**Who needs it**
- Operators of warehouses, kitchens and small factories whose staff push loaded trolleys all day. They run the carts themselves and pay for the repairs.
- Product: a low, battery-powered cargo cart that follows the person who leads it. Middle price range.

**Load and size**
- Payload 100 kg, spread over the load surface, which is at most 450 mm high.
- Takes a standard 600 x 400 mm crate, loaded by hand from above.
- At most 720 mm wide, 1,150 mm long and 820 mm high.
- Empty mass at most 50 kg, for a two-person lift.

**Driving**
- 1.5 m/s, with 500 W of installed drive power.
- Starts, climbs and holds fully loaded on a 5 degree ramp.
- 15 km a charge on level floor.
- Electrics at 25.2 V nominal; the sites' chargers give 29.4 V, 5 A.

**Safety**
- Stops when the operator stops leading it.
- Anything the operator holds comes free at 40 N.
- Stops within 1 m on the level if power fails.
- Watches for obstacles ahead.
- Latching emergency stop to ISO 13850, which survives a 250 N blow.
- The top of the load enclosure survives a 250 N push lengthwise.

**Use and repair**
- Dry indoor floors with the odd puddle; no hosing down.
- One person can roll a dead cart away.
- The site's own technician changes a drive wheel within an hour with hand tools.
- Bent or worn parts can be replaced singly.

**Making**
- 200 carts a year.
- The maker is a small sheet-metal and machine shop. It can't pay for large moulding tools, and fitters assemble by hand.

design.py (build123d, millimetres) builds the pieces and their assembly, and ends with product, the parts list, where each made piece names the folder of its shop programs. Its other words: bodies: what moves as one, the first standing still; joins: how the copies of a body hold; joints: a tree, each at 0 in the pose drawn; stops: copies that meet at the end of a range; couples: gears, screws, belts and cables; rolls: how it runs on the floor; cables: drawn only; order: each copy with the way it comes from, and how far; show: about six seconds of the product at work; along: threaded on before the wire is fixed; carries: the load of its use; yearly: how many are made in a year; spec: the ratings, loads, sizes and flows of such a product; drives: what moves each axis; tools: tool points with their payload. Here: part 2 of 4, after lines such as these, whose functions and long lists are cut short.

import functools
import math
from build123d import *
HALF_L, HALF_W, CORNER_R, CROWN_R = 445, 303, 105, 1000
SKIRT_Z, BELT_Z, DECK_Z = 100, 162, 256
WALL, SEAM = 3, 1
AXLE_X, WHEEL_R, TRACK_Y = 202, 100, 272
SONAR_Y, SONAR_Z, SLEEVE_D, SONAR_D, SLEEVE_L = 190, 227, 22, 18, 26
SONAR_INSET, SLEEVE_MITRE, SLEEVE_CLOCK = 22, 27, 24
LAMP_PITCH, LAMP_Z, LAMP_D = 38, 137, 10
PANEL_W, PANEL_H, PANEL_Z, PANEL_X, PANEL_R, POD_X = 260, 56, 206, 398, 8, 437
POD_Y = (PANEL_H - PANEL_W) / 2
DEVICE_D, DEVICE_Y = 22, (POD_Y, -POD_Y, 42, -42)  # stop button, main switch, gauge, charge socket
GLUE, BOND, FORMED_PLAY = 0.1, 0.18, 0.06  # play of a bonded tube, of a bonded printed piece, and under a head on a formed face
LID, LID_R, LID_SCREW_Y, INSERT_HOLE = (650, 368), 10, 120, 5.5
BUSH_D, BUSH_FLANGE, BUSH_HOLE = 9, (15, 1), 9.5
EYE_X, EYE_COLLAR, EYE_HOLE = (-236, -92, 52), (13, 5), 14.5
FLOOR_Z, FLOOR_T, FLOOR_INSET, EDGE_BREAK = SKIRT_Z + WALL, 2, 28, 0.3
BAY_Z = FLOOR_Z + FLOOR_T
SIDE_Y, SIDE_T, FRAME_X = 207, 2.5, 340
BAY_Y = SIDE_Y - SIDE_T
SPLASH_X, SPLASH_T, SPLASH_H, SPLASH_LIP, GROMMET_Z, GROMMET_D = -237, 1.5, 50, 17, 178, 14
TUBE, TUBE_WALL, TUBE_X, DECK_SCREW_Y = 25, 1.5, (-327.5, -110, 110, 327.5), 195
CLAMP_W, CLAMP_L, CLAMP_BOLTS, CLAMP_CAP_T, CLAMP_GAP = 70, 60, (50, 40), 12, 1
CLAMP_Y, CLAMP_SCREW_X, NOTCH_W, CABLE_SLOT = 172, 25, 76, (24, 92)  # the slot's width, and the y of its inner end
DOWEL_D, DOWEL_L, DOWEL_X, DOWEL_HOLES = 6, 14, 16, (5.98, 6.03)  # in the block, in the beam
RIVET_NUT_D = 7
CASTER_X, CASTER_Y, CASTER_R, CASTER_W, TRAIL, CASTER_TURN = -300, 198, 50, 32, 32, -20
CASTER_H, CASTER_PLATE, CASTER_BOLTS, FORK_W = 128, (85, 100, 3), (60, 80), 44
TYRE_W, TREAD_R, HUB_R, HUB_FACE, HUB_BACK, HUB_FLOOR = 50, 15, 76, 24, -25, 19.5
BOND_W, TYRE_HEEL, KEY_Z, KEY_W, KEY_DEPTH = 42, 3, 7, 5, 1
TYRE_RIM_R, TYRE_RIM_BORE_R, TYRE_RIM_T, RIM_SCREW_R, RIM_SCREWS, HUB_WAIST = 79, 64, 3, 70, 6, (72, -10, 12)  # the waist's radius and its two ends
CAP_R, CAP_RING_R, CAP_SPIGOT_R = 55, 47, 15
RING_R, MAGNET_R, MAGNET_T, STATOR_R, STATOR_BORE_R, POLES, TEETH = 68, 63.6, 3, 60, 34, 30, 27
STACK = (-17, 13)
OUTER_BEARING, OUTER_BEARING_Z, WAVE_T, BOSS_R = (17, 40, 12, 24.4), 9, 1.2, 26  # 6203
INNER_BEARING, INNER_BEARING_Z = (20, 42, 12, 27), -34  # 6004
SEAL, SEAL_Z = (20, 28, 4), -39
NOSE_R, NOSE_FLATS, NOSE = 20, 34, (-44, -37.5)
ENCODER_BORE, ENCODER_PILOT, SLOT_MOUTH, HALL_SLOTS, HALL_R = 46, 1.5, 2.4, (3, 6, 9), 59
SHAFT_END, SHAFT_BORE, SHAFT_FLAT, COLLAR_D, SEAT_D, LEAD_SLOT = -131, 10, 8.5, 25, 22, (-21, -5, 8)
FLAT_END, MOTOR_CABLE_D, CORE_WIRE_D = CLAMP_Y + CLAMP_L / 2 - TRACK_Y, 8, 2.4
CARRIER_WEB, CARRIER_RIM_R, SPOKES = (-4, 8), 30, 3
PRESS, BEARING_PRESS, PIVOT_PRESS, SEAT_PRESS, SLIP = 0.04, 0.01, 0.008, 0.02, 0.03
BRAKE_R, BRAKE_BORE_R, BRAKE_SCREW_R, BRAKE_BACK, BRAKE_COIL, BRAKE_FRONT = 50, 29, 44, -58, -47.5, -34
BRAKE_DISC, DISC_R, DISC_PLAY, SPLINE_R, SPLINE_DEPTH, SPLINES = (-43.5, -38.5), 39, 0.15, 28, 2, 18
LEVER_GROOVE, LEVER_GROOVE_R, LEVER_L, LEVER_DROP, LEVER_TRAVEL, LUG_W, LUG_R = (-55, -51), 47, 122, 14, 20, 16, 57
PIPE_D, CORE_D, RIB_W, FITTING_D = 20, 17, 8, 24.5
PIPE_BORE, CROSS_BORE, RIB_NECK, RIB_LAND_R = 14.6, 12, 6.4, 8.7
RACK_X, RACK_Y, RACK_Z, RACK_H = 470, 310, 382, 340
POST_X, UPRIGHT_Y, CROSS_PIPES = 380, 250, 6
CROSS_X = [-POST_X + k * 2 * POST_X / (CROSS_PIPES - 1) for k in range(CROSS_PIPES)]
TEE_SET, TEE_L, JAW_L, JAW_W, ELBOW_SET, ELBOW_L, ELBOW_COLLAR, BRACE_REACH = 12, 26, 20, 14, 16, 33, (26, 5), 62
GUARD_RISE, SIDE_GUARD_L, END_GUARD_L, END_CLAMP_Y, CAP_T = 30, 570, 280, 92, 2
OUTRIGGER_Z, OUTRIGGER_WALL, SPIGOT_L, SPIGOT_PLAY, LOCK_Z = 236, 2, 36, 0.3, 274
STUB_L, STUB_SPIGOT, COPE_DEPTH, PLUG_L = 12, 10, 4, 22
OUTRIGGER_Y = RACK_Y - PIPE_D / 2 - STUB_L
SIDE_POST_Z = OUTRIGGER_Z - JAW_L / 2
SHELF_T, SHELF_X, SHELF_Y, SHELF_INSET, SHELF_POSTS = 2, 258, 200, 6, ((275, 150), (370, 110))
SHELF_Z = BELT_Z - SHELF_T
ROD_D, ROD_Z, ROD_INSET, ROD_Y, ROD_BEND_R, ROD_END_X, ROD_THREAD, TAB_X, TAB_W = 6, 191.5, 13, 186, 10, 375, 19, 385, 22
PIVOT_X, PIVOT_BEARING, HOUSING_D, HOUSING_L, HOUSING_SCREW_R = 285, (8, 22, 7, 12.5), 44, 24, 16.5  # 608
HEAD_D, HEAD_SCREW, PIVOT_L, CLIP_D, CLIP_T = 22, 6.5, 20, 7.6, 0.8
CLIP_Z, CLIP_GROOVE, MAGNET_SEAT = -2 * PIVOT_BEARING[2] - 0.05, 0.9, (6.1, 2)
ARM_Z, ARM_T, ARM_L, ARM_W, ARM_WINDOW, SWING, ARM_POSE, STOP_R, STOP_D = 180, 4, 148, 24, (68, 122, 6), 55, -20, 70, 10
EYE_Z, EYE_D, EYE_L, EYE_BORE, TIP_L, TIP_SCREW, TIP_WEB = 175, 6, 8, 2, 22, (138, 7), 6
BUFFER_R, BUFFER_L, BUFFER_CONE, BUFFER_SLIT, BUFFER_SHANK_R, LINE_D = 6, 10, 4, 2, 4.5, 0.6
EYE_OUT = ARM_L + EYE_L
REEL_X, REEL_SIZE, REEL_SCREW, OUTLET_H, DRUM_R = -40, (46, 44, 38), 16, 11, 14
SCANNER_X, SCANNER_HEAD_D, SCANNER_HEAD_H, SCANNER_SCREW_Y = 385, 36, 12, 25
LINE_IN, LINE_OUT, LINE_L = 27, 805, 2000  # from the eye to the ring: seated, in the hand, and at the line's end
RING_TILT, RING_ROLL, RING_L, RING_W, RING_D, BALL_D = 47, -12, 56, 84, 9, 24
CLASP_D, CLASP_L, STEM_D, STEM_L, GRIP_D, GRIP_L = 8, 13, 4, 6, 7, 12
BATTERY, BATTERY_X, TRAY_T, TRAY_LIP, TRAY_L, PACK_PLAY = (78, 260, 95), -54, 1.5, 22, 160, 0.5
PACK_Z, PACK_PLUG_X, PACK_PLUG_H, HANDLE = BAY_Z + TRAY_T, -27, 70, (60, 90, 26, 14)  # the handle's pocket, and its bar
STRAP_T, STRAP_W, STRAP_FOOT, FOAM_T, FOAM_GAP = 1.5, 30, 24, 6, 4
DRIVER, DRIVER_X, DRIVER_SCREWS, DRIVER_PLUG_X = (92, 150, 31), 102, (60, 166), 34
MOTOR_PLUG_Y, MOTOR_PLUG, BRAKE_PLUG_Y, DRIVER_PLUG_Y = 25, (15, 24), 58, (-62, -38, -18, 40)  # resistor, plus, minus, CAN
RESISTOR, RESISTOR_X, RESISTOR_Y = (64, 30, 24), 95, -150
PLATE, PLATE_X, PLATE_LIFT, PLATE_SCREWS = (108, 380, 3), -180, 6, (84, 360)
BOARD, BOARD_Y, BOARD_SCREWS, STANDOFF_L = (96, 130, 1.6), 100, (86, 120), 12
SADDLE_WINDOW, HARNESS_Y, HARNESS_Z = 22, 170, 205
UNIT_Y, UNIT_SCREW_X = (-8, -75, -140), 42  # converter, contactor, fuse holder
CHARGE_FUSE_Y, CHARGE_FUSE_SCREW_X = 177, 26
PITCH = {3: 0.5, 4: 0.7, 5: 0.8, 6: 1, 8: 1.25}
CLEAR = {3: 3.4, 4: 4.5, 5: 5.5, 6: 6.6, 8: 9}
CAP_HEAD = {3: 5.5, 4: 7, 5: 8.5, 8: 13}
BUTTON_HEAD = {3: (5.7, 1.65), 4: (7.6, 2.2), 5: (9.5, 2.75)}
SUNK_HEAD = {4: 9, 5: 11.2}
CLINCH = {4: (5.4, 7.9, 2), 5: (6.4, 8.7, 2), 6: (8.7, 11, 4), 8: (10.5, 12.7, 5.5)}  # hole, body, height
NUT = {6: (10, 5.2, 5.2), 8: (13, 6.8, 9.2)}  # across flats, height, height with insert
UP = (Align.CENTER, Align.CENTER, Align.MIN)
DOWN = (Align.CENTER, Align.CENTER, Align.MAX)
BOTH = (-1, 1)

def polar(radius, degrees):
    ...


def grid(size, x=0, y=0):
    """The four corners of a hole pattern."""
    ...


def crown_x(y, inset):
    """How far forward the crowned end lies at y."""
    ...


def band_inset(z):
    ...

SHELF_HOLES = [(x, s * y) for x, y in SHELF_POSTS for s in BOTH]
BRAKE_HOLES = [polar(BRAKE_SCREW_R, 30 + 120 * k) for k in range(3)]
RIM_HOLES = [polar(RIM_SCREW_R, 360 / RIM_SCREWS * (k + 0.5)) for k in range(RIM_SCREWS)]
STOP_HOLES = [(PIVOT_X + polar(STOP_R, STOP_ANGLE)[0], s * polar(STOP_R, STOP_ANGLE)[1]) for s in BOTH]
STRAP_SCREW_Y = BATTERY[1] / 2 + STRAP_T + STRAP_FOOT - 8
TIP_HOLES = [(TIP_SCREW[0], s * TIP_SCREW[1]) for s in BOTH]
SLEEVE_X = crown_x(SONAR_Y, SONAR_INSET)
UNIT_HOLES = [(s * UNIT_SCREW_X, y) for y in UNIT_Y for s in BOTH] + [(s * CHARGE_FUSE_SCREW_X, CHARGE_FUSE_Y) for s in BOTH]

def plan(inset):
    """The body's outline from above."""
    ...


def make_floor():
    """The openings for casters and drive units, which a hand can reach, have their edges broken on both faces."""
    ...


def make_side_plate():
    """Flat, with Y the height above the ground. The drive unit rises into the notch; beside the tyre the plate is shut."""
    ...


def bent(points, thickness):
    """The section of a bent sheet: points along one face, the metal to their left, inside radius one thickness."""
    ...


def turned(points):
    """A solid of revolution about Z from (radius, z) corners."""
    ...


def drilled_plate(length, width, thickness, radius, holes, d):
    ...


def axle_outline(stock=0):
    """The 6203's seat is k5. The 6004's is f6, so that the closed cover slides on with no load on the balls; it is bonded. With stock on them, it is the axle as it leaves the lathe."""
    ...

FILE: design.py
def make_axle():
    """Fixed; knurled under the carrier and hardened under the seal. The motor's cable runs in its bore, and its cores come out through the slot.
    A guide rod in the open end of the bore leads the stator into the magnets."""
    with BuildPart() as axle:
        add(turned(axle_outline()))
        with Locations((0, -SHAFT_FLAT, FLAT_END)):
            Box(COLLAR_D, SHAFT_BORE, -SHAFT_END, align=(Align.CENTER, Align.MAX, Align.MAX), mode=Mode.SUBTRACT)
        with BuildSketch(Plane.XZ):
            with Locations((0, (LEAD_SLOT[0] + LEAD_SLOT[1]) / 2)):
                SlotOverall(LEAD_SLOT[1] - LEAD_SLOT[0], LEAD_SLOT[2], rotation=90)
        extrude(amount=-COLLAR_D, mode=Mode.SUBTRACT)
    return axle.part


def make_cable_bush():
    """Lines the axle's slot."""
    with BuildPart() as bush:
        with BuildSketch(Plane.XZ.offset(-SHAFT_BORE / 2 - 1)):
            with Locations((0, (LEAD_SLOT[0] + LEAD_SLOT[1]) / 2)):
                SlotOverall(LEAD_SLOT[1] - LEAD_SLOT[0] - GLUE, LEAD_SLOT[2] - GLUE, rotation=90)
                SlotOverall(LEAD_SLOT[1] - LEAD_SLOT[0] - 1.6, LEAD_SLOT[2] - 1.6, rotation=90, mode=Mode.SUBTRACT)
        extrude(amount=(SHAFT_BORE - COLLAR_D) / 2 + 1)
    return bush.part


def make_axle_grommet():
    """Shuts the axle's mouth and grips the cable; drawn before it is squeezed."""
    r = SHAFT_BORE / 2 + 0.3
    with BuildPart() as grommet:
        add(turned([(MOTOR_CABLE_D / 2, -2), (r + 2, -2), (r + 2, 0), (r, 0), (r, 7), (r - 0.5, 8), (MOTOR_CABLE_D / 2, 8)]))
    return grommet.part


def make_brake_grommet():
    """In the side plate, whose faces are Z = 0 and its thickness."""
    r = GROMMET_D / 2
    with BuildPart() as grommet:
        add(turned([(2.5, -1.5), (r + 2, -1.5), (r + 2, 0), (r + 0.1, 0), (r + 0.1, SIDE_T), (r + 1, SIDE_T), (r - 0.5, SIDE_T + 2), (2.5, SIDE_T + 2)]))
    return grommet.part


def carrier_windows():
    with BuildSketch(mode=Mode.PRIVATE) as windows:
        Circle(CARRIER_RIM_R - 1)
        Circle(SEAT_D / 2 + 6, mode=Mode.SUBTRACT)
        with PolarLocations(CARRIER_RIM_R / 2, SPOKES, -90):
            Rectangle(CARRIER_RIM_R, 10, mode=Mode.SUBTRACT)
        fillet(windows.vertices(), 3.5)
    return windows.sketch


def carrier_outline():
    r, seat = STATOR_BORE_R + PRESS, SEAT_D / 2
    return [(CARRIER_RIM_R, STACK[0]), (r - 0.5, STACK[0]), (r, STACK[0] + 0.8), (r, STACK[1]), (r + 2, STACK[1]), (r + 2, STACK[1] + 2), (CARRIER_RIM_R, STACK[1] + 2), (CARRIER_RIM_R, CARRIER_WEB[1]),
            (seat, CARRIER_WEB[1]), (seat, CARRIER_WEB[0] + 0.5), (seat + 0.5, CARRIER_WEB[0]), (CARRIER_RIM_R, CARRIER_WEB[0])]


def make_stator_carrier():
    with BuildPart() as carrier:
        add(turned(carrier_outline()))
        extrude(carrier_windows(), TYRE_W, both=True, mode=Mode.SUBTRACT)
    return carrier.part


def tyre_rim_outline():
    r, top = HUB_R + SLIP, HUB_FACE + TYRE_RIM_T
    return [(r + 0.5, -BOND_W / 2), (TYRE_RIM_R, -BOND_W / 2), (TYRE_RIM_R, top - 1), (TYRE_RIM_R - 1, top), (TYRE_RIM_BORE_R, top), (TYRE_RIM_BORE_R, HUB_FACE), (r, HUB_FACE), (r, 0.5 - BOND_W / 2)]


def make_tyre_rim():
    """Slides over the hub from outside and is screwed to its face, so that a worn tyre comes off while the motor stays."""
    with BuildPart() as rim:
        add(turned(tyre_rim_outline()))
        for s in BOTH:  # grooves that key the tyre
            add(ring(2 * (TYRE_RIM_R - KEY_DEPTH), 2 * WHEEL_R, s * KEY_Z - KEY_W / 2, s * KEY_Z + KEY_W / 2), mode=Mode.SUBTRACT)
        with Locations([(x, y, HUB_FACE + TYRE_RIM_T) for x, y in RIM_HOLES]):
            CounterSinkHole(CLEAR[4] / 2, SUNK_HEAD[4] / 2, counter_sink_angle=90)
    return rim.part


def make_tyre():
    """Vulcanised on to the primed rim, and into its two grooves."""
    with BuildPart() as tyre:
        with BuildSketch(Plane.XZ) as section:
            Polygon((TYRE_RIM_R, -BOND_W / 2), (TYRE_RIM_R + TYRE_HEEL, -TYRE_W / 2), (WHEEL_R, -TYRE_W / 2), (WHEEL_R, TYRE_W / 2), (TYRE_RIM_R + TYRE_HEEL, TYRE_W / 2), (TYRE_RIM_R, BOND_W / 2), align=None)
            fillet(section.vertices().group_by(Axis.X)[-1], TREAD_R)
            fillet(section.vertices().group_by(Axis.X)[1], 2)
            with Locations([(TYRE_RIM_R, s * KEY_Z) for s in BOTH]):
                Rectangle(2 * KEY_DEPTH, KEY_W)
        revolve(axis=Axis.Z)
    return tyre.part


def make_wheel_cap():
    """A shallow dome in a raised ring; Z = 0 is the hub's face."""
    r = CAP_SPIGOT_R - GLUE
    with BuildPart() as cap:
        with BuildSketch(Plane.XZ):
            with BuildLine():
                Polyline((3, 4.4), (0, 4.4), (0, 0), (r - 2.2, 0), (r - 2, -2.2), (r - 0.4, -2.2), (r, -1.6), (r, 0), (CAP_R, 0), (CAP_R, 1), (CAP_R - 0.3, 2), (CAP_R - 1.5, 3), (CAP_RING_R + 1.5, 3.6), (CAP_RING_R + 0.5, 1.8), (CAP_RING_R - 0.5, 1.8))
                TangentArc((3, 4.4), (CAP_RING_R - 0.5, 1.8), tangent=(1, 0))
            make_face()
        revolve(axis=Axis.Z)
    return cap.part


def ring(bore, outside, low, high):
    with BuildPart(mode=Mode.PRIVATE) as solid:
        with BuildSketch(Plane.XY.offset(low)):
            Circle(outside / 2)
            Circle(bore / 2, mode=Mode.SUBTRACT)
        extrude(amount=high - low)
    return solid.part


@functools.cache
def make_stator():
    with BuildPart() as core:
        with BuildSketch(Plane.XY.offset(STACK[0])):
            Circle(STATOR_R)
            Circle(STATOR_R - 2.5, mode=Mode.SUBTRACT)
            with PolarLocations(STATOR_R, TEETH, 180 / TEETH):
                Rectangle(8, SLOT_MOUTH, mode=Mode.SUBTRACT)
            with PolarLocations(STATOR_R - 11, TEETH):
                Rectangle(20, 5)
            Circle(STATOR_BORE_R + 6)
            Circle(STATOR_BORE_R, mode=Mode.SUBTRACT)
        extrude(amount=STACK[1] - STACK[0])
        chamfer(core.edges().filter_by(GeomType.CIRCLE).group_by(SortBy.RADIUS)[0], 0.4)
    return core.part


@functools.cache
def make_winding():
    """A coil on each tooth, linked by the ring of phase leads."""
    middle, stack = sum(STACK) / 2, STACK[1] - STACK[0]
    with BuildPart() as coil:
        with BuildSketch(Plane.YZ.offset(STATOR_BORE_R + 8)):
            with Locations((0, middle)):
                RectangleRounded(9.2, stack + 9, 3.5)
                Rectangle(5, stack, mode=Mode.SUBTRACT)
        extrude(amount=14.5)
    with BuildPart() as winding:
        add(ring(2 * STATOR_BORE_R + 13, 2 * STATOR_BORE_R + 19, STACK[0] - 4, STACK[0] - 2))
        with PolarLocations(0, TEETH):
            add(coil.part)
    return winding.part


def make_magnet_ring():
    with BuildPart() as magnets:
        with BuildSketch(Plane.XY.offset(STACK[0])):
            Circle(MAGNET_R - 0.05)
            Circle(MAGNET_R - MAGNET_T, mode=Mode.SUBTRACT)
            with PolarLocations(MAGNET_R - MAGNET_T, POLES):
                Rectangle(2 * MAGNET_T - 1.2, 0.8, mode=Mode.SUBTRACT)
        extrude(amount=STACK[1] - STACK[0])
    return magnets.part


def make_hall_sensor():
    """Bonded by the motor's maker in a slot's mouth, where it reads the rotor's own magnets; so no part of the wheel has to be clocked."""
    with BuildPart() as sensor:
        with Locations((HALL_R, 0, STACK[0])):
            Box(1.5, SLOT_MOUTH, 4, align=UP)
    return sensor.part


def make_encoder_ring():
    """Incremental: it only counts, and may sit at any angle."""
    face = INNER_BEARING_Z + INNER_BEARING[2]
    with BuildPart() as track:
        add(ring(ENCODER_BORE, 2 * CARRIER_RIM_R - 1, face, face + 2))
        chamfer(track.edges().filter_by(GeomType.CIRCLE).group_by(SortBy.RADIUS)[0], 0.3)
    return track.part


def make_hall_board():
    """On the carrier's rim: the encoder's read head, the pads for the Hall sensors' leads, and the block where the cable ends."""
    with BuildPart() as board:
        add(ring(ENCODER_BORE, 2 * STATOR_BORE_R + 8, STACK[0] - 1.6, STACK[0]))
        with Locations((0, CARRIER_RIM_R / 2, 0)):
            Box(2 * RING_R, RING_R, TYRE_W, align=(Align.CENTER, Align.MIN, Align.CENTER), mode=Mode.INTERSECT)
        with Locations((0, CARRIER_RIM_R - 4, STACK[0])):
            Box(14, 5, 12, align=UP)
    return board.part


def brake_lug():
    """The terminal box on top of the brake, which holds the lever's switch and ends its travel."""
    with BuildSketch(mode=Mode.PRIVATE) as lug:
        with Locations((0, LUG_R)):
            Rectangle(LUG_W, LUG_R - LEVER_GROOVE_R + 2, align=(Align.CENTER, Align.MAX))
    return lug.sketch


@functools.cache
def make_brake_body():
    """Coil, armature and pressure plate; springs shut it when the current is off."""
    with BuildPart() as body:
        add(ring(2 * BRAKE_BORE_R, 2 * BRAKE_R, BRAKE_BACK, BRAKE_COIL))
        chamfer(body.edges().group_by(Axis.Z)[0], 0.5)
        add(ring(2 * LEVER_GROOVE_R, 2 * LUG_R, *LEVER_GROOVE), mode=Mode.SUBTRACT)
        extrude(Plane.XY.offset(BRAKE_BACK) * brake_lug(), BRAKE_COIL - BRAKE_BACK)
        add(ring(2 * BRAKE_BORE_R, 2 * BRAKE_R - 3, BRAKE_COIL, BRAKE_DISC[0] - DISC_PLAY))
        add(ring(2 * BRAKE_BORE_R, 2 * BRAKE_R, BRAKE_DISC[1] + DISC_PLAY, BRAKE_FRONT))
        with Locations([(x, y, BRAKE_FRONT) for x, y in BRAKE_HOLES]):
            Cylinder(3.5, BRAKE_FRONT - BRAKE_COIL, align=DOWN)
            Hole(CLEAR[4] / 2)
    return body.part


@functools.cache
def make_right_brake_lever():
    """The brake's hand release, behind the wheel and under the skirt. Pushed down, its ramps draw the armature back and latch, and its switch bars the drive"""
    low, high = LEVER_GROOVE[0] + 0.1, LEVER_GROOVE[1] - 0.1
    knob = polar(LEVER_L, 180 + LEVER_DROP)
    with BuildSketch() as gap:
        with PolarLocations(0, 2, -LEVER_TRAVEL, LEVER_TRAVEL, endpoint=True):
            add(brake_lug())
        make_hull()
    with BuildPart() as lever:
        with BuildSketch(Plane.XY.offset(low)):
            Circle(BRAKE_R + 2)
            SlotCenterPoint((knob[0] / 2, knob[1] / 2), knob, 12)
            Circle(LEVER_GROOVE_R + 0.05, mode=Mode.SUBTRACT)
            add(gap.sketch, mode=Mode.SUBTRACT)
        extrude(amount=high - low)
        with Locations((*knob, low)):
            Cylinder(7, 30, align=DOWN)
        fillet(lever.edges().group_by(Axis.Z)[0], 3)
    return lever.part


def make_left_brake_lever():
    with BuildPart() as lever:
        add(make_right_brake_lever())
        mirror(about=Plane.YZ, mode=Mode.REPLACE)
    return lever.part


def spline(play=0):
    with BuildSketch(mode=Mode.PRIVATE) as teeth:
        with PolarLocations(SPLINE_R - SPLINE_DEPTH, SPLINES):
            Rectangle(4 * SPLINE_DEPTH, 2 * SPLINE_DEPTH + 2 * play)
        Circle(SPLINE_R + play, mode=Mode.INTERSECT)
        Circle(SPLINE_R - SPLINE_DEPTH + play)
    return teeth.sketch


def make_brake_disc():
    """A splined steel core with a lining on each face."""
    with BuildPart() as disc:
        with BuildSketch(Plane.XY.offset(BRAKE_DISC[0])):
            Circle(DISC_R)
            add(spline(0.05), mode=Mode.SUBTRACT)
        extrude(amount=BRAKE_DISC[1] - BRAKE_DISC[0])
    return disc.part


def make_brake_hub():
    """The disc floats on its spline; its tapered end finds the disc, which the hand release sets free."""
    low = NOSE[0] - 1
    with BuildSketch() as bore:
        Circle(NOSE_R - PRESS / 2)
        Rectangle(NOSE_FLATS - PRESS, 3 * NOSE_R, mode=Mode.INTERSECT)
    with BuildPart() as hub:
        extrude(Plane.XY.offset(low) * spline(), NOSE[1] - low)
        add(turned([(0, low), (SPLINE_R - SPLINE_DEPTH - 0.5, low), (SPLINE_R + 1, low + 2), (SPLINE_R + 1, NOSE[1]), (0, NOSE[1])]), mode=Mode.INTERSECT)
        extrude(Plane.XY.offset(low) * bore.sketch, NOSE[1] - low, mode=Mode.SUBTRACT)
        with Locations((0, 0, NOSE[1])):
            Cone(NOSE_R - 1, NOSE_R + 0.5, 0.6, align=DOWN, mode=Mode.SUBTRACT)
    return hub.part


def race(bore, outside, width):
    with BuildPart() as steel:
        add(ring(bore, outside, 0, width))
        chamfer(steel.edges().filter_by(GeomType.CIRCLE), 0.3)
    return steel.part


def make_inner_race(bearing):
    return race(bearing[0], bearing[3], bearing[2])


def make_outer_race(bearing):
    return race(bearing[3] + 0.2, bearing[1], bearing[2])


def make_wave_spring():
    """2.5 high when free; drawn as the room that it fills"""
    return ring(OUTER_BEARING[1] - 7, OUTER_BEARING[1] - 0.6, 0, WAVE_T)


def make_shaft_seal():
    """Its lip is drawn before the axle spreads it."""
    lip, heel, r = SEAL[0] / 2 - 0.2, SEAL[0] / 2 + 0.2, SEAL[1] / 2 + PRESS
    with BuildPart() as seal:
        add(turned([(heel, 0), (r, 0), (r, SEAL[2]), (r - 1, SEAL[2]), (r - 1, 1), (heel + 1, 1), (heel + 1, 3), (heel, 3), (lip, 2.4)]))
    return seal.part


# ---------------------------------------------------------------- casters, bought; Z = 0 is the ground


def make_caster_plate():
    low = CASTER_H - CASTER_PLATE[2]
    with BuildPart() as plate:
        with Locations((0, 0, low)):
            add(drilled_plate(*CASTER_PLATE, 10, grid(CASTER_BOLTS), CLEAR[8]))
        add(turned([(0, low), (32, low), (30, low - 7), (7, low - 7), (7, low - 15.1), (22, low - 15.1), (22, low - 18), (0, low - 18)]))
    return plate.part


def make_caster_fork():
    top = CASTER_H - CASTER_PLATE[2] - 7
    with BuildPart() as fork:
        with BuildSketch(Plane.XZ):
            with Locations((-TRAIL, CASTER_R)):
                Circle(12)
            with Locations((-6, top - 6)):
                Rectangle(58, 4)
            make_hull()
            with Locations((-TRAIL, CASTER_R)):
                Circle(4.1, mode=Mode.SUBTRACT)
        extrude(amount=FORK_W / 2, both=True)
        with Locations((0, 0, top - 8)):
            Box(4 * CASTER_R, FORK_W - 6, top, align=DOWN, mode=Mode.SUBTRACT)
        add(turned([(7.1, top), (31, top), (34, top - 3), (34, top - 8), (7.1, top - 8)]))
        with Locations((0, 0, top - 8)):
            Cylinder(7.1, 8, align=UP, mode=Mode.SUBTRACT)
            Cylinder(23, 4, align=DOWN, mode=Mode.SUBTRACT)
    return fork.part


def make_caster_wheel():
    hub, w = FORK_W / 2 - 3.2, CASTER_W / 2
    with BuildPart() as wheel:
        add(turned([(4.05, -hub), (13, -hub), (15, 4 - w), (CASTER_R - 14, 4 - w), (CASTER_R - 12, -w), (CASTER_R, -w), (CASTER_R, w), (CASTER_R - 12, w), (CASTER_R - 14, w - 4), (15, w - 4), (13, hub), (4.05, hub)]))
        fillet(wheel.edges().filter_by(GeomType.CIRCLE).group_by(SortBy.RADIUS)[-1], 7)
    return wheel.part


# ---------------------------------------------------------------- rack: ribbed aluminium pipe in bought clamp connectors
# A connector is two halves that one screw draws shut, on a pipe's end and behind a dovetail rib of the next pipe. It is drawn as one solid

PIPE_L = {
    "Long rail": 2 * (RACK_X - ELBOW_SET), "End rail": 2 * (RACK_Y - ELBOW_SET), "Cross pipe": 2 * (RACK_Y - TEE_SET), "Upright": RACK_H - 2 * TEE_SET,
    "Top rail": 2 * (RACK_X - TEE_SET), "Top bar": 2 * (RACK_Y - CAP_T), "Side guard": SIDE_GUARD_L, "End guard": END_GUARD_L,
    "Side post": RACK_Z - TEE_SET - SIDE_POST_Z, "End post": RACK_Z - TEE_SET - DECK_Z,
}
HANDRAILS = ("Long rail", "Top rail", "Top bar", "Side guard", "End guard")


@functools.cache
def pipe_outline(pinch=0, smooth=False):
    """A round core with four dovetail ribs; a jaw's mouth is narrower than a rib by its pinch. A handrail is smooth between its upper and outer rib."""
    head, neck = (RIB_W - pinch) / 2, (RIB_NECK - pinch) / 2
    flank_line = [(0, neck), (RIB_LAND_R - head + neck, neck), (RIB_LAND_R, head), (PIPE_D, head)]
    with BuildSketch(mode=Mode.PRIVATE) as section:
        with PolarLocations(0, 4):
            Polygon(*((x, -y) for x, y in flank_line), *flank_line[::-1], align=None)
        if smooth:
            Rectangle(PIPE_D, PIPE_D, align=Align.MIN)
        Circle(PIPE_D / 2, mode=Mode.INTERSECT)
        Circle(CORE_D / 2)
    return section.sketch


def make_pipe(name):
    """Along Z, about its middle. The cross pipes, which bear the load, have a thicker wall."""
    half = PIPE_L[name] / 2
    with BuildPart() as pipe:
        with BuildSketch():
            add(pipe_outline(smooth=name in HANDRAILS))
            Circle((CROSS_BORE if name == "Cross pipe" else PIPE_BORE) / 2, mode=Mode.SUBTRACT)
        extrude(amount=half, both=True)
        if name == "End post":
            with Locations((0, 0, LOCK_Z - DECK_Z - half)):
                Cylinder(CLEAR[5] / 2, PIPE_D, rotation=(0, 90, 0), align=UP, mode=Mode.SUBTRACT)
        if name == "Side post":
            with Locations((0, 0, OUTRIGGER_Z - SIDE_POST_Z - half)):
                Cylinder(CLEAR[5] / 2, PIPE_D, rotation=(90, 0, 0), mode=Mode.SUBTRACT)
    return pipe.part


def make_outrigger():
    """Plain steel tube, welded into both side plates."""
    return ring(PIPE_D - 2 * OUTRIGGER_WALL, PIPE_D, -OUTRIGGER_Y, OUTRIGGER_Y)


def outrigger_end_outline():
    r, top = PIPE_D / 2 - OUTRIGGER_WALL - GLUE, STUB_L + COPE_DEPTH
    return [(0, -STUB_SPIGOT), (r - 0.5, -STUB_SPIGOT), (r, 0.5 - STUB_SPIGOT), (r, 0), (PIPE_D / 2 - 1, 0), (PIPE_D / 2, 1), (PIPE_D / 2, top), (0, top)]


def make_outrigger_end():
    """Welded into the tube at Z = 0. The side post, along Y, lies in its cope and is bolted through"""
    with BuildPart() as end:
        add(turned(outrigger_end_outline()))
        with Locations((0, 0, STUB_L + PIPE_D / 2)):
            Cylinder(PIPE_D / 2, 2 * PIPE_D, rotation=(90, 0, 0), mode=Mode.SUBTRACT)
        with Locations((0, 0, STUB_L + COPE_DEPTH)):
            Cylinder(5 / 2, COPE_DEPTH + 12, align=DOWN, mode=Mode.SUBTRACT)
            Cylinder((5 - PITCH[5]) / 2, COPE_DEPTH + 14, align=DOWN, mode=Mode.SUBTRACT)
    return end.part


def post_plug_outline():
    r = (PIPE_BORE - SPIGOT_PLAY) / 2
    return [(0, -CAP_T), (PIPE_D / 2 - 1, -CAP_T), (PIPE_D / 2, 1 - CAP_T), (PIPE_D / 2, 0), (r, 0), (r, PLUG_L - 1), (r - 1, PLUG_L), (0, PLUG_L)]


def make_post_plug():
    """Bonded in a side post's foot: it shuts the pipe, and keeps the bolt from crushing it."""
    with BuildPart() as plug:
        add(turned(post_plug_outline()))
        with Locations((0, 0, OUTRIGGER_Z - SIDE_POST_Z)):
            Cylinder(CLEAR[5] / 2, PIPE_D, rotation=(90, 0, 0), mode=Mode.SUBTRACT)
    return plug.part


def make_tee():
    """Holds the end of a pipe that comes from -Z, and hooks behind the lower rib of one along X."""
    with BuildPart() as tee:
        with Locations((0, 0, -PIPE_D / 2)):
            Box(JAW_L, JAW_W, 6)
            Cylinder(FITTING_D / 2 - 0.3, TEE_L - PIPE_D / 2, align=DOWN)
        with Locations((0, 0, -TEE_SET - 2)):
            Cylinder(3.5, FITTING_D + 2, rotation=(90, 0, 0))
        extrude(Plane.YZ * pipe_outline(2 * PRESS), JAW_L, both=True, mode=Mode.SUBTRACT)
        with Locations((0, 0, -TEE_SET)):
            Cylinder(PIPE_D / 2 - PRESS, TEE_L, align=DOWN, mode=Mode.SUBTRACT)
    return tee.part


def make_elbow():
    with BuildPart() as elbow:
        with BuildLine():
            FilletPolyline((ELBOW_L, 0), (0, 0), (0, ELBOW_L), radius=ELBOW_SET - 2)
        with BuildSketch(Plane.YZ.offset(ELBOW_L)):
            Circle(FITTING_D / 2)
        sweep()
        with Locations(Location((ELBOW_L, 0, 0), (0, 90, 0)), Location((0, ELBOW_L, 0), (-90, 0, 0))):
            Cylinder(ELBOW_COLLAR[0] / 2, ELBOW_COLLAR[1], align=DOWN)
        with Locations(Location((ELBOW_SET, 0, 0), (0, 90, 0)), Location((0, ELBOW_SET, 0), (-90, 0, 0))):
            Cylinder(PIPE_D / 2 - PRESS, ELBOW_L, align=UP, mode=Mode.SUBTRACT)
    return elbow.part


def make_brace():
    """Spans the corner between a pipe along X and a post along -Z."""
    with BuildPart() as brace:
        with Locations(Location((BRACE_REACH / 2, 0, -BRACE_REACH / 2), (0, 45, 0))):
            Cylinder(7, (BRACE_REACH - 6) * math.sqrt(2))
        with Locations((BRACE_REACH - 12, 0, -14), (14, 0, 12 - BRACE_REACH)):
            Cylinder(8.5, 17, rotation=(90, 0, 0))
            Cylinder(3.5, 21, rotation=(90, 0, 0))
        for plane in (Plane.YZ, Plane.XY):
            extrude(plane * pipe_outline(2 * PRESS), 2 * BRACE_REACH, both=True, mode=Mode.SUBTRACT)
    return brace.part


def pipe_clamp(upper):
    """Two jaws back to back: the lower pipe lies along X, the upper one square to the given plane."""
    with BuildPart() as clamp:
        with Locations((0, 0, GUARD_RISE / 2)):
            Box(JAW_L - 3, JAW_L - 3, GUARD_RISE - PIPE_D + 6)
            Cylinder(3.5, JAW_L + 1, rotation=(90, 0, 0))
        for plane in (Plane.YZ, upper.shift_origin((0, 0, GUARD_RISE))):
            extrude(plane * pipe_outline(2 * PRESS), JAW_L, both=True, mode=Mode.SUBTRACT)
    return clamp.part


def make_cross_clamp():
    return pipe_clamp(Plane.XZ)


def make_parallel_clamp():
    return pipe_clamp(Plane.YZ)


def make_pipe_cap():
    """Its fins, which fold in the bore, are drawn as a plain shank"""
    r = PIPE_BORE / 2 + PRESS
    with BuildPart() as cap:
        add(turned([(0, CAP_T), (PIPE_D / 2 - 1, CAP_T), (PIPE_D / 2, CAP_T - 1), (PIPE_D / 2, 0), (r, 0), (r, -9), (r - 0.6, -10), (r - 2, -10), (r - 2, 0), (0, 0)]))
    return cap.part


# ---------------------------------------------------------------- tether sensor


def make_shelf():
    """The floor of the front slot; its edge at the slot's mouth is broken. Two tabs hold the wear rod."""
    with BuildPart() as shelf:
        with BuildSketch() as sheet:
            add(plan(SHELF_INSET))
            with Locations((SHELF_X, 0)):
                Rectangle(HALF_L, 2 * SHELF_Y, align=(Align.MIN, Align.CENTER), mode=Mode.INTERSECT)
            with Locations([(TAB_X - 4 * SHELF_T, s * (ROD_Y + 5)) for s in BOTH]):
                Rectangle(HALF_L, TAB_W + 10 + 3 * SHELF_T, align=(Align.MIN, Align.CENTER), mode=Mode.SUBTRACT)
            for d, holes in ((CLEAR[5], SHELF_HOLES + STOP_HOLES), (PIVOT_BEARING[1] - 3, [(PIVOT_X, 0)]), (SCANNER_HEAD_D + 2, [(SCANNER_X, 0)]),
                             (CLEAR[3], [(PIVOT_X, s * HOUSING_SCREW_R) for s in BOTH] + [(SCANNER_X, s * SCANNER_SCREW_Y) for s in BOTH])):
                with Locations(holes):
                    Circle(d / 2, mode=Mode.SUBTRACT)
        extrude(amount=SHELF_T)
        tab = bent([(TAB_X - 4 * SHELF_T - 1, 0), (TAB_X, 0), (TAB_X, ROD_Z - SHELF_Z + 10)], SHELF_T)
        for s in BOTH:
            extrude(Plane.XZ.offset(s * ROD_Y) * tab, TAB_W / 2, both=True)
        with Locations([(TAB_X, s * ROD_Y, ROD_Z - SHELF_Z) for s in BOTH]):
            Cylinder(CLEAR[6] / 2 + 0.2, 3 * SHELF_T, rotation=(0, 90, 0), mode=Mode.SUBTRACT)
    return shelf.part


ROD_R = CROWN_R - ROD_INSET
ROD_ANGLE = math.degrees(math.asin((ROD_Y - ROD_BEND_R) / (ROD_R - ROD_BEND_R)))
ROD_KNEE_X = HALF_L - CROWN_R + polar(ROD_R - ROD_BEND_R, ROD_ANGLE)[0]


def make_wear_rod():
    """Follows the crown under the slot's upper edge; both legs are threaded M6."""
    x, y = polar(ROD_R, ROD_ANGLE)
    x += HALF_L - CROWN_R
    with BuildPart() as rod:
        with BuildLine():
            Line((ROD_END_X, -ROD_Y), (ROD_KNEE_X, -ROD_Y))
            RadiusArc((ROD_KNEE_X, -ROD_Y), (x, -y), -ROD_BEND_R)
            ThreePointArc((x, -y), (HALF_L - ROD_INSET, 0), (x, y))
            RadiusArc((x, y), (ROD_KNEE_X, ROD_Y), -ROD_BEND_R)
            Line((ROD_KNEE_X, ROD_Y), (ROD_END_X, ROD_Y))
        with BuildSketch(Plane.YZ.offset(ROD_END_X)):
            with Locations((-ROD_Y, 0)):
                Circle(ROD_D / 2)
        sweep()
    return rod.part


def housing_outline():
    r, seat, deep = HOUSING_D / 2, (PIVOT_BEARING[1] - BEARING_PRESS) / 2, 2 * PIVOT_BEARING[2]
    return [(seat + 0.4, 0), (r - 0.5, 0), (r, -0.5), (r, 0.5 - HOUSING_L), (r - 0.5, -HOUSING_L), (seat - 1, -HOUSING_L), (seat - 1, -deep), (seat, -deep), (seat, -0.4)]


def make_pivot_housing():
    """Hangs under the shelf from Z = 0, with two bearings one on the other."""
    with BuildPart() as housing:
        add(turned(housing_outline()))
        with Locations([Pos(0, s * HOUSING_SCREW_R, 0) for s in BOTH] + [Location((s * HOUSING_SCREW_R, 0, -HOUSING_L), (180, 0, 0)) for s in BOTH]):
            Cylinder(3 / 2, 8, align=DOWN, mode=Mode.SUBTRACT)
            Cylinder((3 - PITCH[3]) / 2, 10, align=DOWN, mode=Mode.SUBTRACT)
    return housing.part


def pivot_outline():
    r, top = (PIVOT_BEARING[0] + PIVOT_PRESS) / 2, ARM_Z - SHELF_Z
    return [(0, -PIVOT_L), (r - 0.3, -PIVOT_L), (r, 0.3 - PIVOT_L), (r, 0), (r + 2, 0), (r + 2, 7), (HEAD_D / 2, 7), (HEAD_D / 2, top - 0.5), (HEAD_D / 2 - 0.5, top), (0, top)]


def make_pivot():
    """Z = 0 is its shoulder on the upper bearing; a magnet, poled across, is bonded in its lower end, 1.3 over the angle sensor."""
    with BuildPart() as pivot:
        add(turned(pivot_outline()))
        add(ring(CLIP_D, HEAD_D, CLIP_Z - CLIP_GROOVE, CLIP_Z), mode=Mode.SUBTRACT)
        with Locations((0, 0, -PIVOT_L)):
            Cylinder(MAGNET_SEAT[0] / 2, MAGNET_SEAT[1], align=UP, mode=Mode.SUBTRACT)
        with Locations([(s * HEAD_SCREW, 0, ARM_Z - SHELF_Z) for s in BOTH]):
            Cylinder(3 / 2, 8, align=DOWN, mode=Mode.SUBTRACT)
            Cylinder((3 - PITCH[3]) / 2, 10, align=DOWN, mode=Mode.SUBTRACT)
    return pivot.part


def make_swing_arm():
    """Carries the line's last guide out to the slot's mouth, so that it points where the line goes. The line dips through the window."""
    first, last, wide = ARM_WINDOW
    with BuildPart() as arm:
        with BuildSketch():
            Rectangle(ARM_L, ARM_W, align=(Align.MIN, Align.CENTER))
            with Locations((REEL_X + 10, 0)):
                RectangleRounded(REEL_SIZE[0] + 20, REEL_SIZE[1], 8)
            with Locations(((first + last) / 2, 0)):
                SlotOverall(last - first, wide, mode=Mode.SUBTRACT)
        extrude(amount=ARM_T)
        with Locations([(s * HEAD_SCREW, 0, ARM_T) for s in BOTH] + [(REEL_X, s * REEL_SCREW, ARM_T) for s in BOTH]):
            Hole(CLEAR[3] / 2)
        with Locations([(x, y, ARM_T) for x, y in TIP_HOLES]):
            Hole(3 / 2)
    return arm.part


def make_arm_nose():
    """Screwed under the arm's tip and located on its end; it holds the eye below the wear rod. Drawn in the arm's frame."""
    eye, low = EYE_Z - ARM_Z, EYE_Z - ARM_Z - BUFFER_R
    with BuildPart() as nose:
        with BuildSketch(Plane.XY.offset(low)) as outline:
            with Locations((EYE_OUT, 0)):
                Rectangle(TIP_L + EYE_L, ARM_W, align=(Align.MAX, Align.CENTER))
            fillet(outline.vertices(), ARM_W / 2 - BUFFER_R - 1)
        extrude(amount=ARM_T - low)
        Box(ARM_L, 2 * ARM_W, ARM_T, align=(Align.MIN, Align.CENTER, Align.MIN), mode=Mode.SUBTRACT)
        with Locations((0, 0, eye - EYE_BORE)):
            Box(ARM_L, 2 * EYE_BORE, EYE_BORE - eye, align=(Align.MIN, Align.CENTER, Align.MIN), mode=Mode.SUBTRACT)
        with Locations((ARM_L, 0, eye)):
            Cylinder(BUFFER_SHANK_R, EYE_L, rotation=(0, 90, 0), align=UP, mode=Mode.SUBTRACT)
        with Locations([Location((x, y, low), (180, 0, 0)) for x, y in TIP_HOLES]):
            CounterBoreHole(CLEAR[3] / 2, BUTTON_HEAD[3][0] / 2 + 0.4, -low - TIP_WEB)
    return nose.part


def make_line_eye():
    """A polished trumpet, with its mouth at Z = 0."""
    with BuildPart() as eye:
        add(ring(EYE_BORE, EYE_D, -EYE_L, 0))
        fillet(eye.edges().filter_by(GeomType.CIRCLE).group_by(SortBy.RADIUS)[0], (EYE_D - EYE_BORE) / 2 - 0.2)
    return eye.part


def make_ring_seat():
    """A rubber buffer on the nose, at Z = 0. Its split shank, drawn before it is squeezed, grips the eye in the nose. The reel draws the clasp's plug into its cone and keeps the ring there, outside the body; the line rises through the slit."""
    with BuildPart() as seat:
        add(turned([(BUFFER_SLIT / 2, 0), (BUFFER_R, 0), (BUFFER_R - 0.3, BUFFER_L), (BUFFER_SLIT / 2 + BUFFER_CONE, BUFFER_L), (BUFFER_SLIT / 2 + 0.2, BUFFER_L - BUFFER_CONE)]))
        with BuildSketch():
            Rectangle(BUFFER_SLIT - 0.4, 2 * BUFFER_R, align=(Align.CENTER, Align.MIN))
        extrude(amount=BUFFER_L, taper=-1, mode=Mode.SUBTRACT)
        add(ring(EYE_D - 2 * PRESS, 2 * BUFFER_SHANK_R + 0.4, 0.5 - EYE_L, 0))
        Box(BUFFER_SLIT - 0.4, 2 * BUFFER_R, EYE_L, align=(Align.CENTER, Align.MIN, Align.MAX), mode=Mode.SUBTRACT)
    return seat.part


def make_reel_case():
    """Draw-wire encoder: spring, drum, rewind brake, encoder and limit switch in one case."""
    with BuildPart() as case:
        with BuildSketch():
            RectangleRounded(*REEL_SIZE[:2], 8)
        extrude(amount=REEL_SIZE[2] - 14)
        Cylinder(19, REEL_SIZE[2], align=UP)
        with Locations((REEL_SIZE[0] / 2, 0, OUTLET_H)):
            Cylinder(4, 8, rotation=(0, 90, 0))
        with Locations((0, 0, 7)):
            Cylinder(18, 12, align=UP, mode=Mode.SUBTRACT)
        with Locations((0, 0, 11 + 2)):
            Cylinder(3, 13)
        with Locations((0, 0, OUTLET_H)), Locations((17, 0, 0)):
            Cylinder(1, 20, rotation=(0, 90, 0), align=UP, mode=Mode.SUBTRACT)
        with Locations([(0, s * REEL_SCREW, 0) for s in BOTH]):
            Cylinder(3 / 2, 7, align=UP, mode=Mode.SUBTRACT)
    return case.part


def make_reel_drum():
    with BuildPart() as drum:
        add(turned([(3.03, 7.1), (17, 7.1), (17, 8.5), (DRUM_R, 8.5), (DRUM_R, 17.5), (17, 17.5), (17, 18.9), (3.03, 18.9)]))
    return drum.part


def make_angle_sensor():
    with BuildPart() as sensor:
        with Locations((0, 0, -1.6)):
            add(drilled_plate(2 * HOUSING_SCREW_R + 9, 22, 1.6, 2, [(s * HOUSING_SCREW_R, 0) for s in BOTH], CLEAR[3]))
            Box(12, 6, 7, align=DOWN)
        Box(5, 4, 1.7, align=UP)
    return sensor.part


def make_pull_ring():
    """A triangular loop for two fingers; the socket of the line's clasp is bonded in the ball at its tip."""
    with BuildPart() as grip:
        with BuildLine() as loop:
            FilletPolyline((0, 0), (RING_L, -RING_W / 2 - 8), (RING_L, RING_W / 2 + 8), radius=8, close=True)
        with BuildSketch(Plane(origin=loop.wire() @ 0, z_dir=loop.wire() % 0)):
            Circle(RING_D / 2)
        sweep()
        with Locations((BALL_D / 4, 0, 0)):
            Sphere(BALL_D / 2, rotation=(0, 90, 0))
        Cylinder(CLASP_D / 2 + BOND, CLASP_L, rotation=(0, 90, 0), mode=Mode.SUBTRACT)
    return grip.part


def make_line_clasp():
    """The socket. Its mouth, where the clasp parts before a snatch drags a finger, stands out of the ball and of the glue"""
    with BuildPart() as clasp:
        Cylinder(CLASP_D / 2, CLASP_L, rotation=(0, 90, 0))
        with Locations((-CLASP_L / 2, 0, 0)):
            Cylinder(STEM_D / 2, STEM_L, rotation=(0, 90, 0), align=UP, mode=Mode.SUBTRACT)
    return clasp.part


def make_clasp_plug():
    """Crimped on the line; Z = 0 is the socket's mouth. The detent on its stem is left out"""
    with BuildPart() as plug:
        add(turned([(0, -GRIP_L), (1, -GRIP_L), (GRIP_D / 2, GRIP_D / 2 - 1 - GRIP_L), (GRIP_D / 2, 0), (STEM_D / 2, 0), (STEM_D / 2, STEM_L - 1), (STEM_D / 2 - 0.5, STEM_L - 0.5), (0, STEM_L - 0.5)]))
    return plug.part


def make_swing_stop():
    with BuildPart() as stop:
        Cylinder(STOP_D / 2, 25, align=UP)
        Cylinder(5 / 2, 10, align=UP, mode=Mode.SUBTRACT)
    return stop.part


# ---------------------------------------------------------------- electrics


def make_battery_tray():
    """A cradle, welded on the closed floor. The pack lifts out of it through the deck's lid."""
    half = BATTERY[0] / 2 + TRAY_T + PACK_PLAY
    with BuildPart() as tray:
        extrude(Plane.XZ * bent([(-half, TRAY_LIP), (-half, 0), (half, 0), (half, TRAY_LIP)], TRAY_T), TRAY_L / 2, both=True)
    return tray.part


def make_battery_strap():
    y, top = BATTERY[1] / 2 + PACK_PLAY, TRAY_T + BATTERY[2] + FOAM_GAP
    with BuildPart() as strap:
        extrude(Plane.YZ * bent([(-y - STRAP_FOOT, 0), (-y, 0), (-y, top), (y, top), (y, 0), (y + STRAP_FOOT, 0)], STRAP_T), STRAP_W / 2, both=True)
        with Locations([(0, s * STRAP_SCREW_Y, STRAP_T) for s in BOTH]):
            Hole(CLEAR[5] / 2)
    return strap.part


def make_battery_pad():
    with BuildPart() as pad:
        with BuildSketch():
            RectangleRounded(STRAP_W, BATTERY[1] - 20, 4)
        extrude(amount=FOAM_T)
    return pad.part


def make_battery():
    """With a sunk handle. Its plugs stand on its ends and are pulled upward before it is lifted."""
    with BuildPart() as pack:
        Box(*BATTERY, align=UP)
        fillet(pack.edges(), 5)
        with BuildSketch(Plane.XY.offset(BATTERY[2])):
            RectangleRounded(*HANDLE[:2], 8)
        extrude(amount=-HANDLE[2], mode=Mode.SUBTRACT)
        with Locations((0, 0, BATTERY[2])):
            Box(HANDLE[3], HANDLE[1], 8, align=DOWN)
        with Locations((PACK_PLUG_X, -BATTERY[1] / 2, PACK_PLUG_H)):
            Box(14, 24, 30, align=(Align.CENTER, Align.MAX, Align.MAX))  # keyed power plug
        with Locations((PACK_PLUG_X, BATTERY[1] / 2, PACK_PLUG_H)):
            Box(14, 14, 24, align=(Align.CENTER, Align.MIN, Align.MAX))  # charge plug
    return pack.part


def unit(size, holes, d, foot=2):
    """A bought box on a foot plate with screw holes."""
    reach = [2 * max(abs(p[k]) for p in holes) + 2 * d for k in (0, 1)]
    with BuildPart(mode=Mode.PRIVATE) as box:
        add(drilled_plate(max(size[0], reach[0]), max(size[1], reach[1]), foot, 2.5, holes, d))
        with BuildSketch():
            RectangleRounded(size[0], size[1], 3)
        extrude(amount=size[2])
    return box.part


def make_motor_driver():
    with BuildPart() as driver:
        add(unit(DRIVER, grid(DRIVER_SCREWS), CLEAR[5], 3))
        with Locations((0, 0, DRIVER[2])):
            with GridLocations(8, 0, 6, 1):
                Box(2, DRIVER[1] - 10, 6, align=UP)
            with Locations([(DRIVER_PLUG_X, s * BRAKE_PLUG_Y) for s in BOTH] + [(-DRIVER_PLUG_X, y) for y in DRIVER_PLUG_Y]):
                Box(8, 10, 10, align=UP)  # keyed plugs: brakes, resistor, supply, CAN
            with Locations([(DRIVER_PLUG_X, s * MOTOR_PLUG_Y) for s in BOTH]):
                Cylinder(MOTOR_PLUG[0] / 2, MOTOR_PLUG[1], align=UP)  # keyed round plugs of the motors, slim enough to pass the clamp
    return driver.part

def make_braking_resistor():
    """Burns the motors' braking energy when the pack is full; the steel floor is its heat sink."""
    with BuildPart() as resistor:
        add(unit(RESISTOR, [(s * UNIT_SCREW_X, 0) for s in BOTH], CLEAR[5]))
        with Locations((8, 0, RESISTOR[2])), GridLocations(0, 6, 1, 5):
            Box(40, 2, 4, align=UP)
        with Locations((-22, 0, RESISTOR[2])):
            Box(12, 16, 8, align=UP)
    return resistor.part


def make_charge_fuse():
    with BuildPart() as holder:
        add(unit((38, 20, 18), [(s * CHARGE_FUSE_SCREW_X, 0) for s in BOTH], CLEAR[4]))
        with Locations([(s * 11, 0, 18) for s in BOTH]):
            Box(10, 14, 8, align=UP)
    return holder.part


def make_converter():
    with BuildPart() as converter:
        add(unit((70, 58, 24), [(s * UNIT_SCREW_X, 0) for s in BOTH], CLEAR[4]))
        with Locations((0, 0, 24)), GridLocations(8, 0, 8, 1):
            Box(2.5, 36, 6, align=UP)
        with Locations([(0, s * 24, 24) for s in BOTH]):
            Box(16, 8, 10, align=UP)
    return converter.part


def make_contactor():
    with BuildPart() as contactor:
        add(unit((62, 42, 44), [(s * UNIT_SCREW_X, 0) for s in BOTH], CLEAR[4]))
        with Locations([(s * 16, 0, 44) for s in BOTH]):
            Cylinder(7, 8, align=UP)
        with Locations((0, 14, 44)):
            Box(12, 8, 8, align=UP)
    return contactor.part


def make_fuse_holder():
    with BuildPart() as holder:
        add(unit((64, 30, 22), [(s * UNIT_SCREW_X, 0) for s in BOTH], CLEAR[4]))
        with Locations([(s * 22, 0, 22) for s in BOTH]):
            Cylinder(7, 8, align=UP)
    return holder.part


def make_electronics_plate():
    with BuildPart() as plate:
        add(drilled_plate(*PLATE, 8, grid(PLATE_SCREWS), CLEAR[5]))
        for d, holes in ((CLINCH[4][0], UNIT_HOLES), (4.2, grid(BOARD_SCREWS, 0, BOARD_Y))):
            with Locations([(x, y, PLATE[2]) for x, y in holes]):
                Hole(d / 2)
    return plate.part


def make_controller():
    return drilled_plate(*BOARD, 3, grid(BOARD_SCREWS), 3.2)


def make_scanner():
    """Hangs under the shelf from Z = 0; its head looks out through the slot."""
    with BuildPart() as scanner:
        with BuildSketch():
            RectangleRounded(44, 2 * SCANNER_SCREW_Y + 10, 6)
        extrude(amount=-20)
        Cylinder(SCANNER_HEAD_D / 2, SCANNER_HEAD_H, align=UP)
        chamfer(scanner.edges().group_by(Axis.Z)[-1], 1.5)
        with Locations([(0, s * SCANNER_SCREW_Y, 0) for s in BOTH]):
            Cylinder(3 / 2, 8, align=DOWN, mode=Mode.SUBTRACT)
    return scanner.part


def make_sonar():
    r = SONAR_D / 2
    with BuildPart() as sonar:
        add(turned([(0, -8), (r - 2, -8), (r - 1.5, -7), (r, -7), (r, -SLEEVE_L - 5), (4, -SLEEVE_L - 5), (4, -SLEEVE_L - 9), (0, -SLEEVE_L - 9)]))
    return sonar.part


def make_wire_saddle():
    """Hangs from Z = 0; the cables run along X. Its latch is left out"""
    with BuildPart() as saddle:
        with BuildSketch(Plane.YZ):
            RectangleRounded(SADDLE_WINDOW + 4, SADDLE_WINDOW + 5, 2, align=(Align.CENTER, Align.MAX))
            with Locations((0, -3)):
                RectangleRounded(SADDLE_WINDOW, SADDLE_WINDOW, 1, align=(Align.CENTER, Align.MAX), mode=Mode.SUBTRACT)
        extrude(amount=3, both=True)
        Box(TUBE - 6, SADDLE_WINDOW + 4, 2, align=DOWN)
    return saddle.part


def make_status_lamp():
    """Its barbs are drawn as a plain body"""
    with BuildPart() as lamp:
        Cylinder(LAMP_D / 2 + PRESS, 18, align=DOWN)
        fillet(lamp.edges().group_by(Axis.Z)[-1], 2)
    return lamp.part


def panel_device(head):
    """A device for the standard 22 mm panel hole: its head from Z = 0 outward, its threaded barrel behind."""
    with BuildPart() as device:
        add(turned([(0, -30), (DEVICE_D / 2 - 2, -30), (DEVICE_D / 2 - 2, -16), (DEVICE_D / 2, -16), (DEVICE_D / 2, 0), *head]))
    return device.part


def make_stop_button():
    return panel_device([(15, 0), (15, 8), (10, 8), (10, 16), (20, 16), (20, 22), (16, 27), (0, 29)])


def make_main_switch():
    return panel_device([(13, 0), (13, 2), (9, 3), (9, 6), (0, 6)])


def make_charge_gauge():
    return panel_device([(14.5, 0), (14.5, 9), (13, 10), (0, 10)])


def make_charge_socket():
    return panel_device([(13, 0), (13, 2), (10, 2), (10, 10), (8, 10), (8, -6), (0, -6)])


# ---------------------------------------------------------------- standard parts


def hexagon(flats, bore, low, high):
    with BuildPart(mode=Mode.PRIVATE) as solid:
        with BuildSketch(Plane.XY.offset(low)):
            RegularPolygon(flats / 2, 6, major_radius=False)
            if bore:
                Circle(bore / 2, mode=Mode.SUBTRACT)
        extrude(amount=high - low)
    return solid.part


def make_cap_screw(d, length):
    with BuildPart() as screw:
        Cylinder(CAP_HEAD[d] / 2, d, align=UP)
        Cylinder(d / 2, length, align=DOWN)
        add(hexagon(0.8 * d, 0, d / 2, d), mode=Mode.SUBTRACT)
    return screw.part


def make_button_screw(d, length):
    across, high = BUTTON_HEAD[d]
    with BuildPart() as screw:
        add(turned([(0, -length), (d / 2, -length), (d / 2, 0), (across / 2, 0), (across / 2, high * 0.2), (across * 0.42, high * 0.55), (across / 4, high), (0, high)]))
        add(hexagon(0.6 * d, 0, high / 3, high), mode=Mode.SUBTRACT)
    return screw.part


def make_sunk_screw(d, length):
    r = SUNK_HEAD[d] / 2
    with BuildPart() as screw:
        add(turned([(0, -length), (d / 2, -length), (d / 2, d / 2 - r), (r, 0), (0, 0)]))
        add(hexagon(0.6 * d, 0, -0.45 * d, 0), mode=Mode.SUBTRACT)
    return screw.part


def make_hex_bolt(d, length):
    with BuildPart() as bolt:
        add(hexagon(NUT[d][0], 0, 0, 5.3))
        Cylinder(d / 2, length, align=DOWN)
    return bolt.part


def make_nut(d):
    flats, high, insert = NUT[d]
    with BuildPart() as nut:
        add(hexagon(flats, d, 0, high))
        if insert > high:
            add(ring(d, flats - 0.8, high, insert))
    return nut.part


def make_clinch_nut(d):
    shank, body, high = CLINCH[d]
    with BuildPart() as nut:
        add(turned([(d / 2, -0.9), (shank / 2, -0.9), (shank / 2, 0), (body / 2, 0), (body / 2, high), (d / 2, high)]))
    return nut.part


def make_cover_insert():
    """M4, knurled and set hot, so that the ABS flows round it and keeps no strain; the screw draws its flange against the cover's ledge."""
    r = INSERT_HOLE / 2 + PRESS
    with BuildPart() as insert:
        add(turned([(2, -2), (4.5, -2), (4.5, 0), (r, 0), (r, WALL - 0.6), (r - 0.3, WALL - 0.2), (2, WALL - 0.2)]))
    return insert.part


def make_rivet_nut():
    return ring(5, RIVET_NUT_D, -12, 0)


def make_eye_bolt():
    """M6; Z = 0 is the face of its collar, which passes through the skirt and bears on the steel floor."""
    with BuildPart() as bolt:
        Cylinder(6 / 2, 10, align=DOWN)
        Cylinder(EYE_COLLAR[0] / 2, EYE_COLLAR[1], align=UP)
        with Locations((0, 0, 12)):
            Torus(7, 2, rotation=(90, 0, 0))
    return bolt.part


def make_band_bush():
    """Takes the screw's force to the floor, at Z = 0, so that the ABS is held but not squeezed."""
    r, low = BUSH_D / 2, -WALL - FORMED_PLAY
    with BuildPart() as bush:
        add(turned([(CLEAR[5] / 2, 0), (CLEAR[5] / 2, low - BUSH_FLANGE[1]), (BUSH_FLANGE[0] / 2, low - BUSH_FLANGE[1]), (BUSH_FLANGE[0] / 2, low), (r, low), (r, 0)]))
    return bush.part


def make_dowel():
    with BuildPart() as dowel:
        Cylinder(DOWEL_D / 2, DOWEL_L, align=UP)
        chamfer(dowel.edges().filter_by(GeomType.CIRCLE), 0.6)
    return dowel.part


def make_shelf_post():
    with BuildPart() as post:
        add(hexagon(8, 0, 0, SHELF_Z - BAY_Z))
        with Locations((0, 0, 0), (0, 0, SHELF_Z - BAY_Z)):
            Cylinder(5 / 2, 24, mode=Mode.SUBTRACT)
    return post.part


def make_circlip():
    with BuildPart() as clip:
        with BuildSketch():
            with Locations((-0.3, 0)):
                Circle(CLIP_D / 2 + 1.2)
            with Locations([(CLIP_D / 2 + 1.4, s * 1.8) for s in BOTH]):
                Circle(1.5)
                Circle(0.6, mode=Mode.SUBTRACT)
            Circle(CLIP_D / 2, mode=Mode.SUBTRACT)
            Rectangle(CLIP_D, 0.8, align=(Align.MIN, Align.CENTER), mode=Mode.SUBTRACT)
        extrude(amount=CLIP_T)
    return clip.part


def make_pivot_magnet():
    with BuildPart() as magnet:
        Cylinder(3, 3, align=UP)
    return magnet.part


# ---------------------------------------------------------------- places


def aim(origin, z, x=None):
    return Plane(origin=origin, z_dir=z, x_dir=x).location


def above(points, z):
    return [Pos(x, y, z) for x, y in points]


def below(points, z):
    return [Location((x, y, z), (180, 0, 0)) for x, y in points]


TAIL = Rot(0, 0, 180)
HALVES = [Location(), TAIL]
AXLES = [Pos(AXLE_X, 0, WHEEL_R) * half * Pos(0, -TRACK_Y, 0) * Rot(90, 0, 0) for half in HALVES]  # right, left
BLOCKS = [Pos(AXLE_X, 0, WHEEL_R) * half * Pos(0, -CLAMP_Y, 0) for half in HALVES]
CAP_Z = WHEEL_R - SHAFT_FLAT - CLAMP_CAP_T
SWIVELS = [Pos(CASTER_X, s * CASTER_Y, 0) for s in BOTH]
FORKS = [swivel * Rot(0, 0, CASTER_TURN) for swivel in SWIVELS]
ROLLERS = [fork * Pos(-TRAIL, 0, CASTER_R) * Rot(90, 0, 0) for fork in FORKS]
PIVOT = Pos(PIVOT_X, 0, 0) * Rot(0, 0, ARM_POSE)
REEL = PIVOT * Pos(REEL_X, 0, ARM_Z + ARM_T)
EYE = PIVOT * aim((EYE_OUT, 0, EYE_Z), (1, 0, 0), (0, 1, 0))
LINE = PIVOT * Pos(EYE_OUT - 1, 0, EYE_Z) * Rot(0, -RING_TILT, 0)  # X runs from the eye to the hand
RING = LINE * Pos(LINE_OUT, 0, 0) * Rot(RING_ROLL, 0, 0)
SONARS = [half * aim((SLEEVE_X, s * SONAR_Y, SONAR_Z), (1, 0, 0), (0, *polar(1, 90 - s * SLEEVE_CLOCK))) for half in HALVES for s in BOTH]
LAMPS = [aim((crown_x(k * LAMP_PITCH, band_inset(LAMP_Z) - 1.5), k * LAMP_PITCH, LAMP_Z), (1, 0, 0)) for k in (-1, 0, 1)]
DEVICES = [TAIL * aim((POD_X if y == POD_Y else PANEL_X + WALL, y, PANEL_Z), (1, 0, 0)) for y in DEVICE_Y]
SADDLES = [(TUBE_X[0], y) for y in (-SONAR_Y, *DEVICE_Y, SONAR_Y)] + [(TUBE_X[1], -HARNESS_Y), (TUBE_X[1], HARNESS_Y), (TUBE_X[2], HARNESS_Y), (TUBE_X[3], -SONAR_Y), (TUBE_X[3], SONAR_Y)]
TOP_Z, GUARD_Z = RACK_Z + RACK_H, RACK_Z + GUARD_RISE
X, Y, Z = (1, 0, 0), (0, 1, 0), (0, 0, 1)
UPRIGHTS = grid((2 * POST_X, 2 * UPRIGHT_Y))
POSTS = [((0, -RACK_Y), X), ((0, RACK_Y), X), ((-POST_X, 0), Y), ((POST_X, 0), Y)]  # place, and the way of the pipe that it carries
TEES = (
    [aim((x, s * RACK_Y, RACK_Z), (0, s, 0), X) for x in CROSS_X for s in BOTH]  # 1 to 12: cross pipes
    + [aim((x, y, z), (0, 0, s), way) for x, y in UPRIGHTS for z, s, way in ((RACK_Z, -1, Y), (TOP_Z, 1, X))]  # 13 to 20: uprights
    + [aim((e * RACK_X, s * UPRIGHT_Y, TOP_Z), (e, 0, 0), Y) for s in BOTH for e in BOTH]  # 21 to 24: top rails
    + [aim((*at, RACK_Z), Z, way) for at, way in POSTS]  # 25 to 28: posts
)
CAPS = (
    [aim((e * RACK_X, s * PIPE_L["Top bar"] / 2, TOP_Z), (0, s, 0)) for e in BOTH for s in BOTH]
    + [aim((e * SIDE_GUARD_L / 2, s * UPRIGHT_Y, GUARD_Z), (e, 0, 0)) for s in BOTH for e in BOTH]
    + [aim((e * RACK_X, s * END_GUARD_L / 2, GUARD_Z), (0, s, 0)) for e in BOTH for s in BOTH]
)

if __name__ == "__main__":
    floor_screw, tee, pipe = make_button_screw(5, 8), make_tee(), {name: make_pipe(name) for name in PIPE_L}

    def copies(piece, places):
        return [place * piece for place in places]

    def on_axles(piece, places=(Location(),)):
        return copies(piece, [axle * place for axle in AXLES for place in places])

    assembly = Compound(children=[
        Pos(0, 0, FLOOR_Z) * make_floor(),  # Floor-1
        *copies(make_side_plate(), [Location((0, y, 0), (90, 0, 0)) for y in (-BAY_Y, SIDE_Y)]),  # Side plate
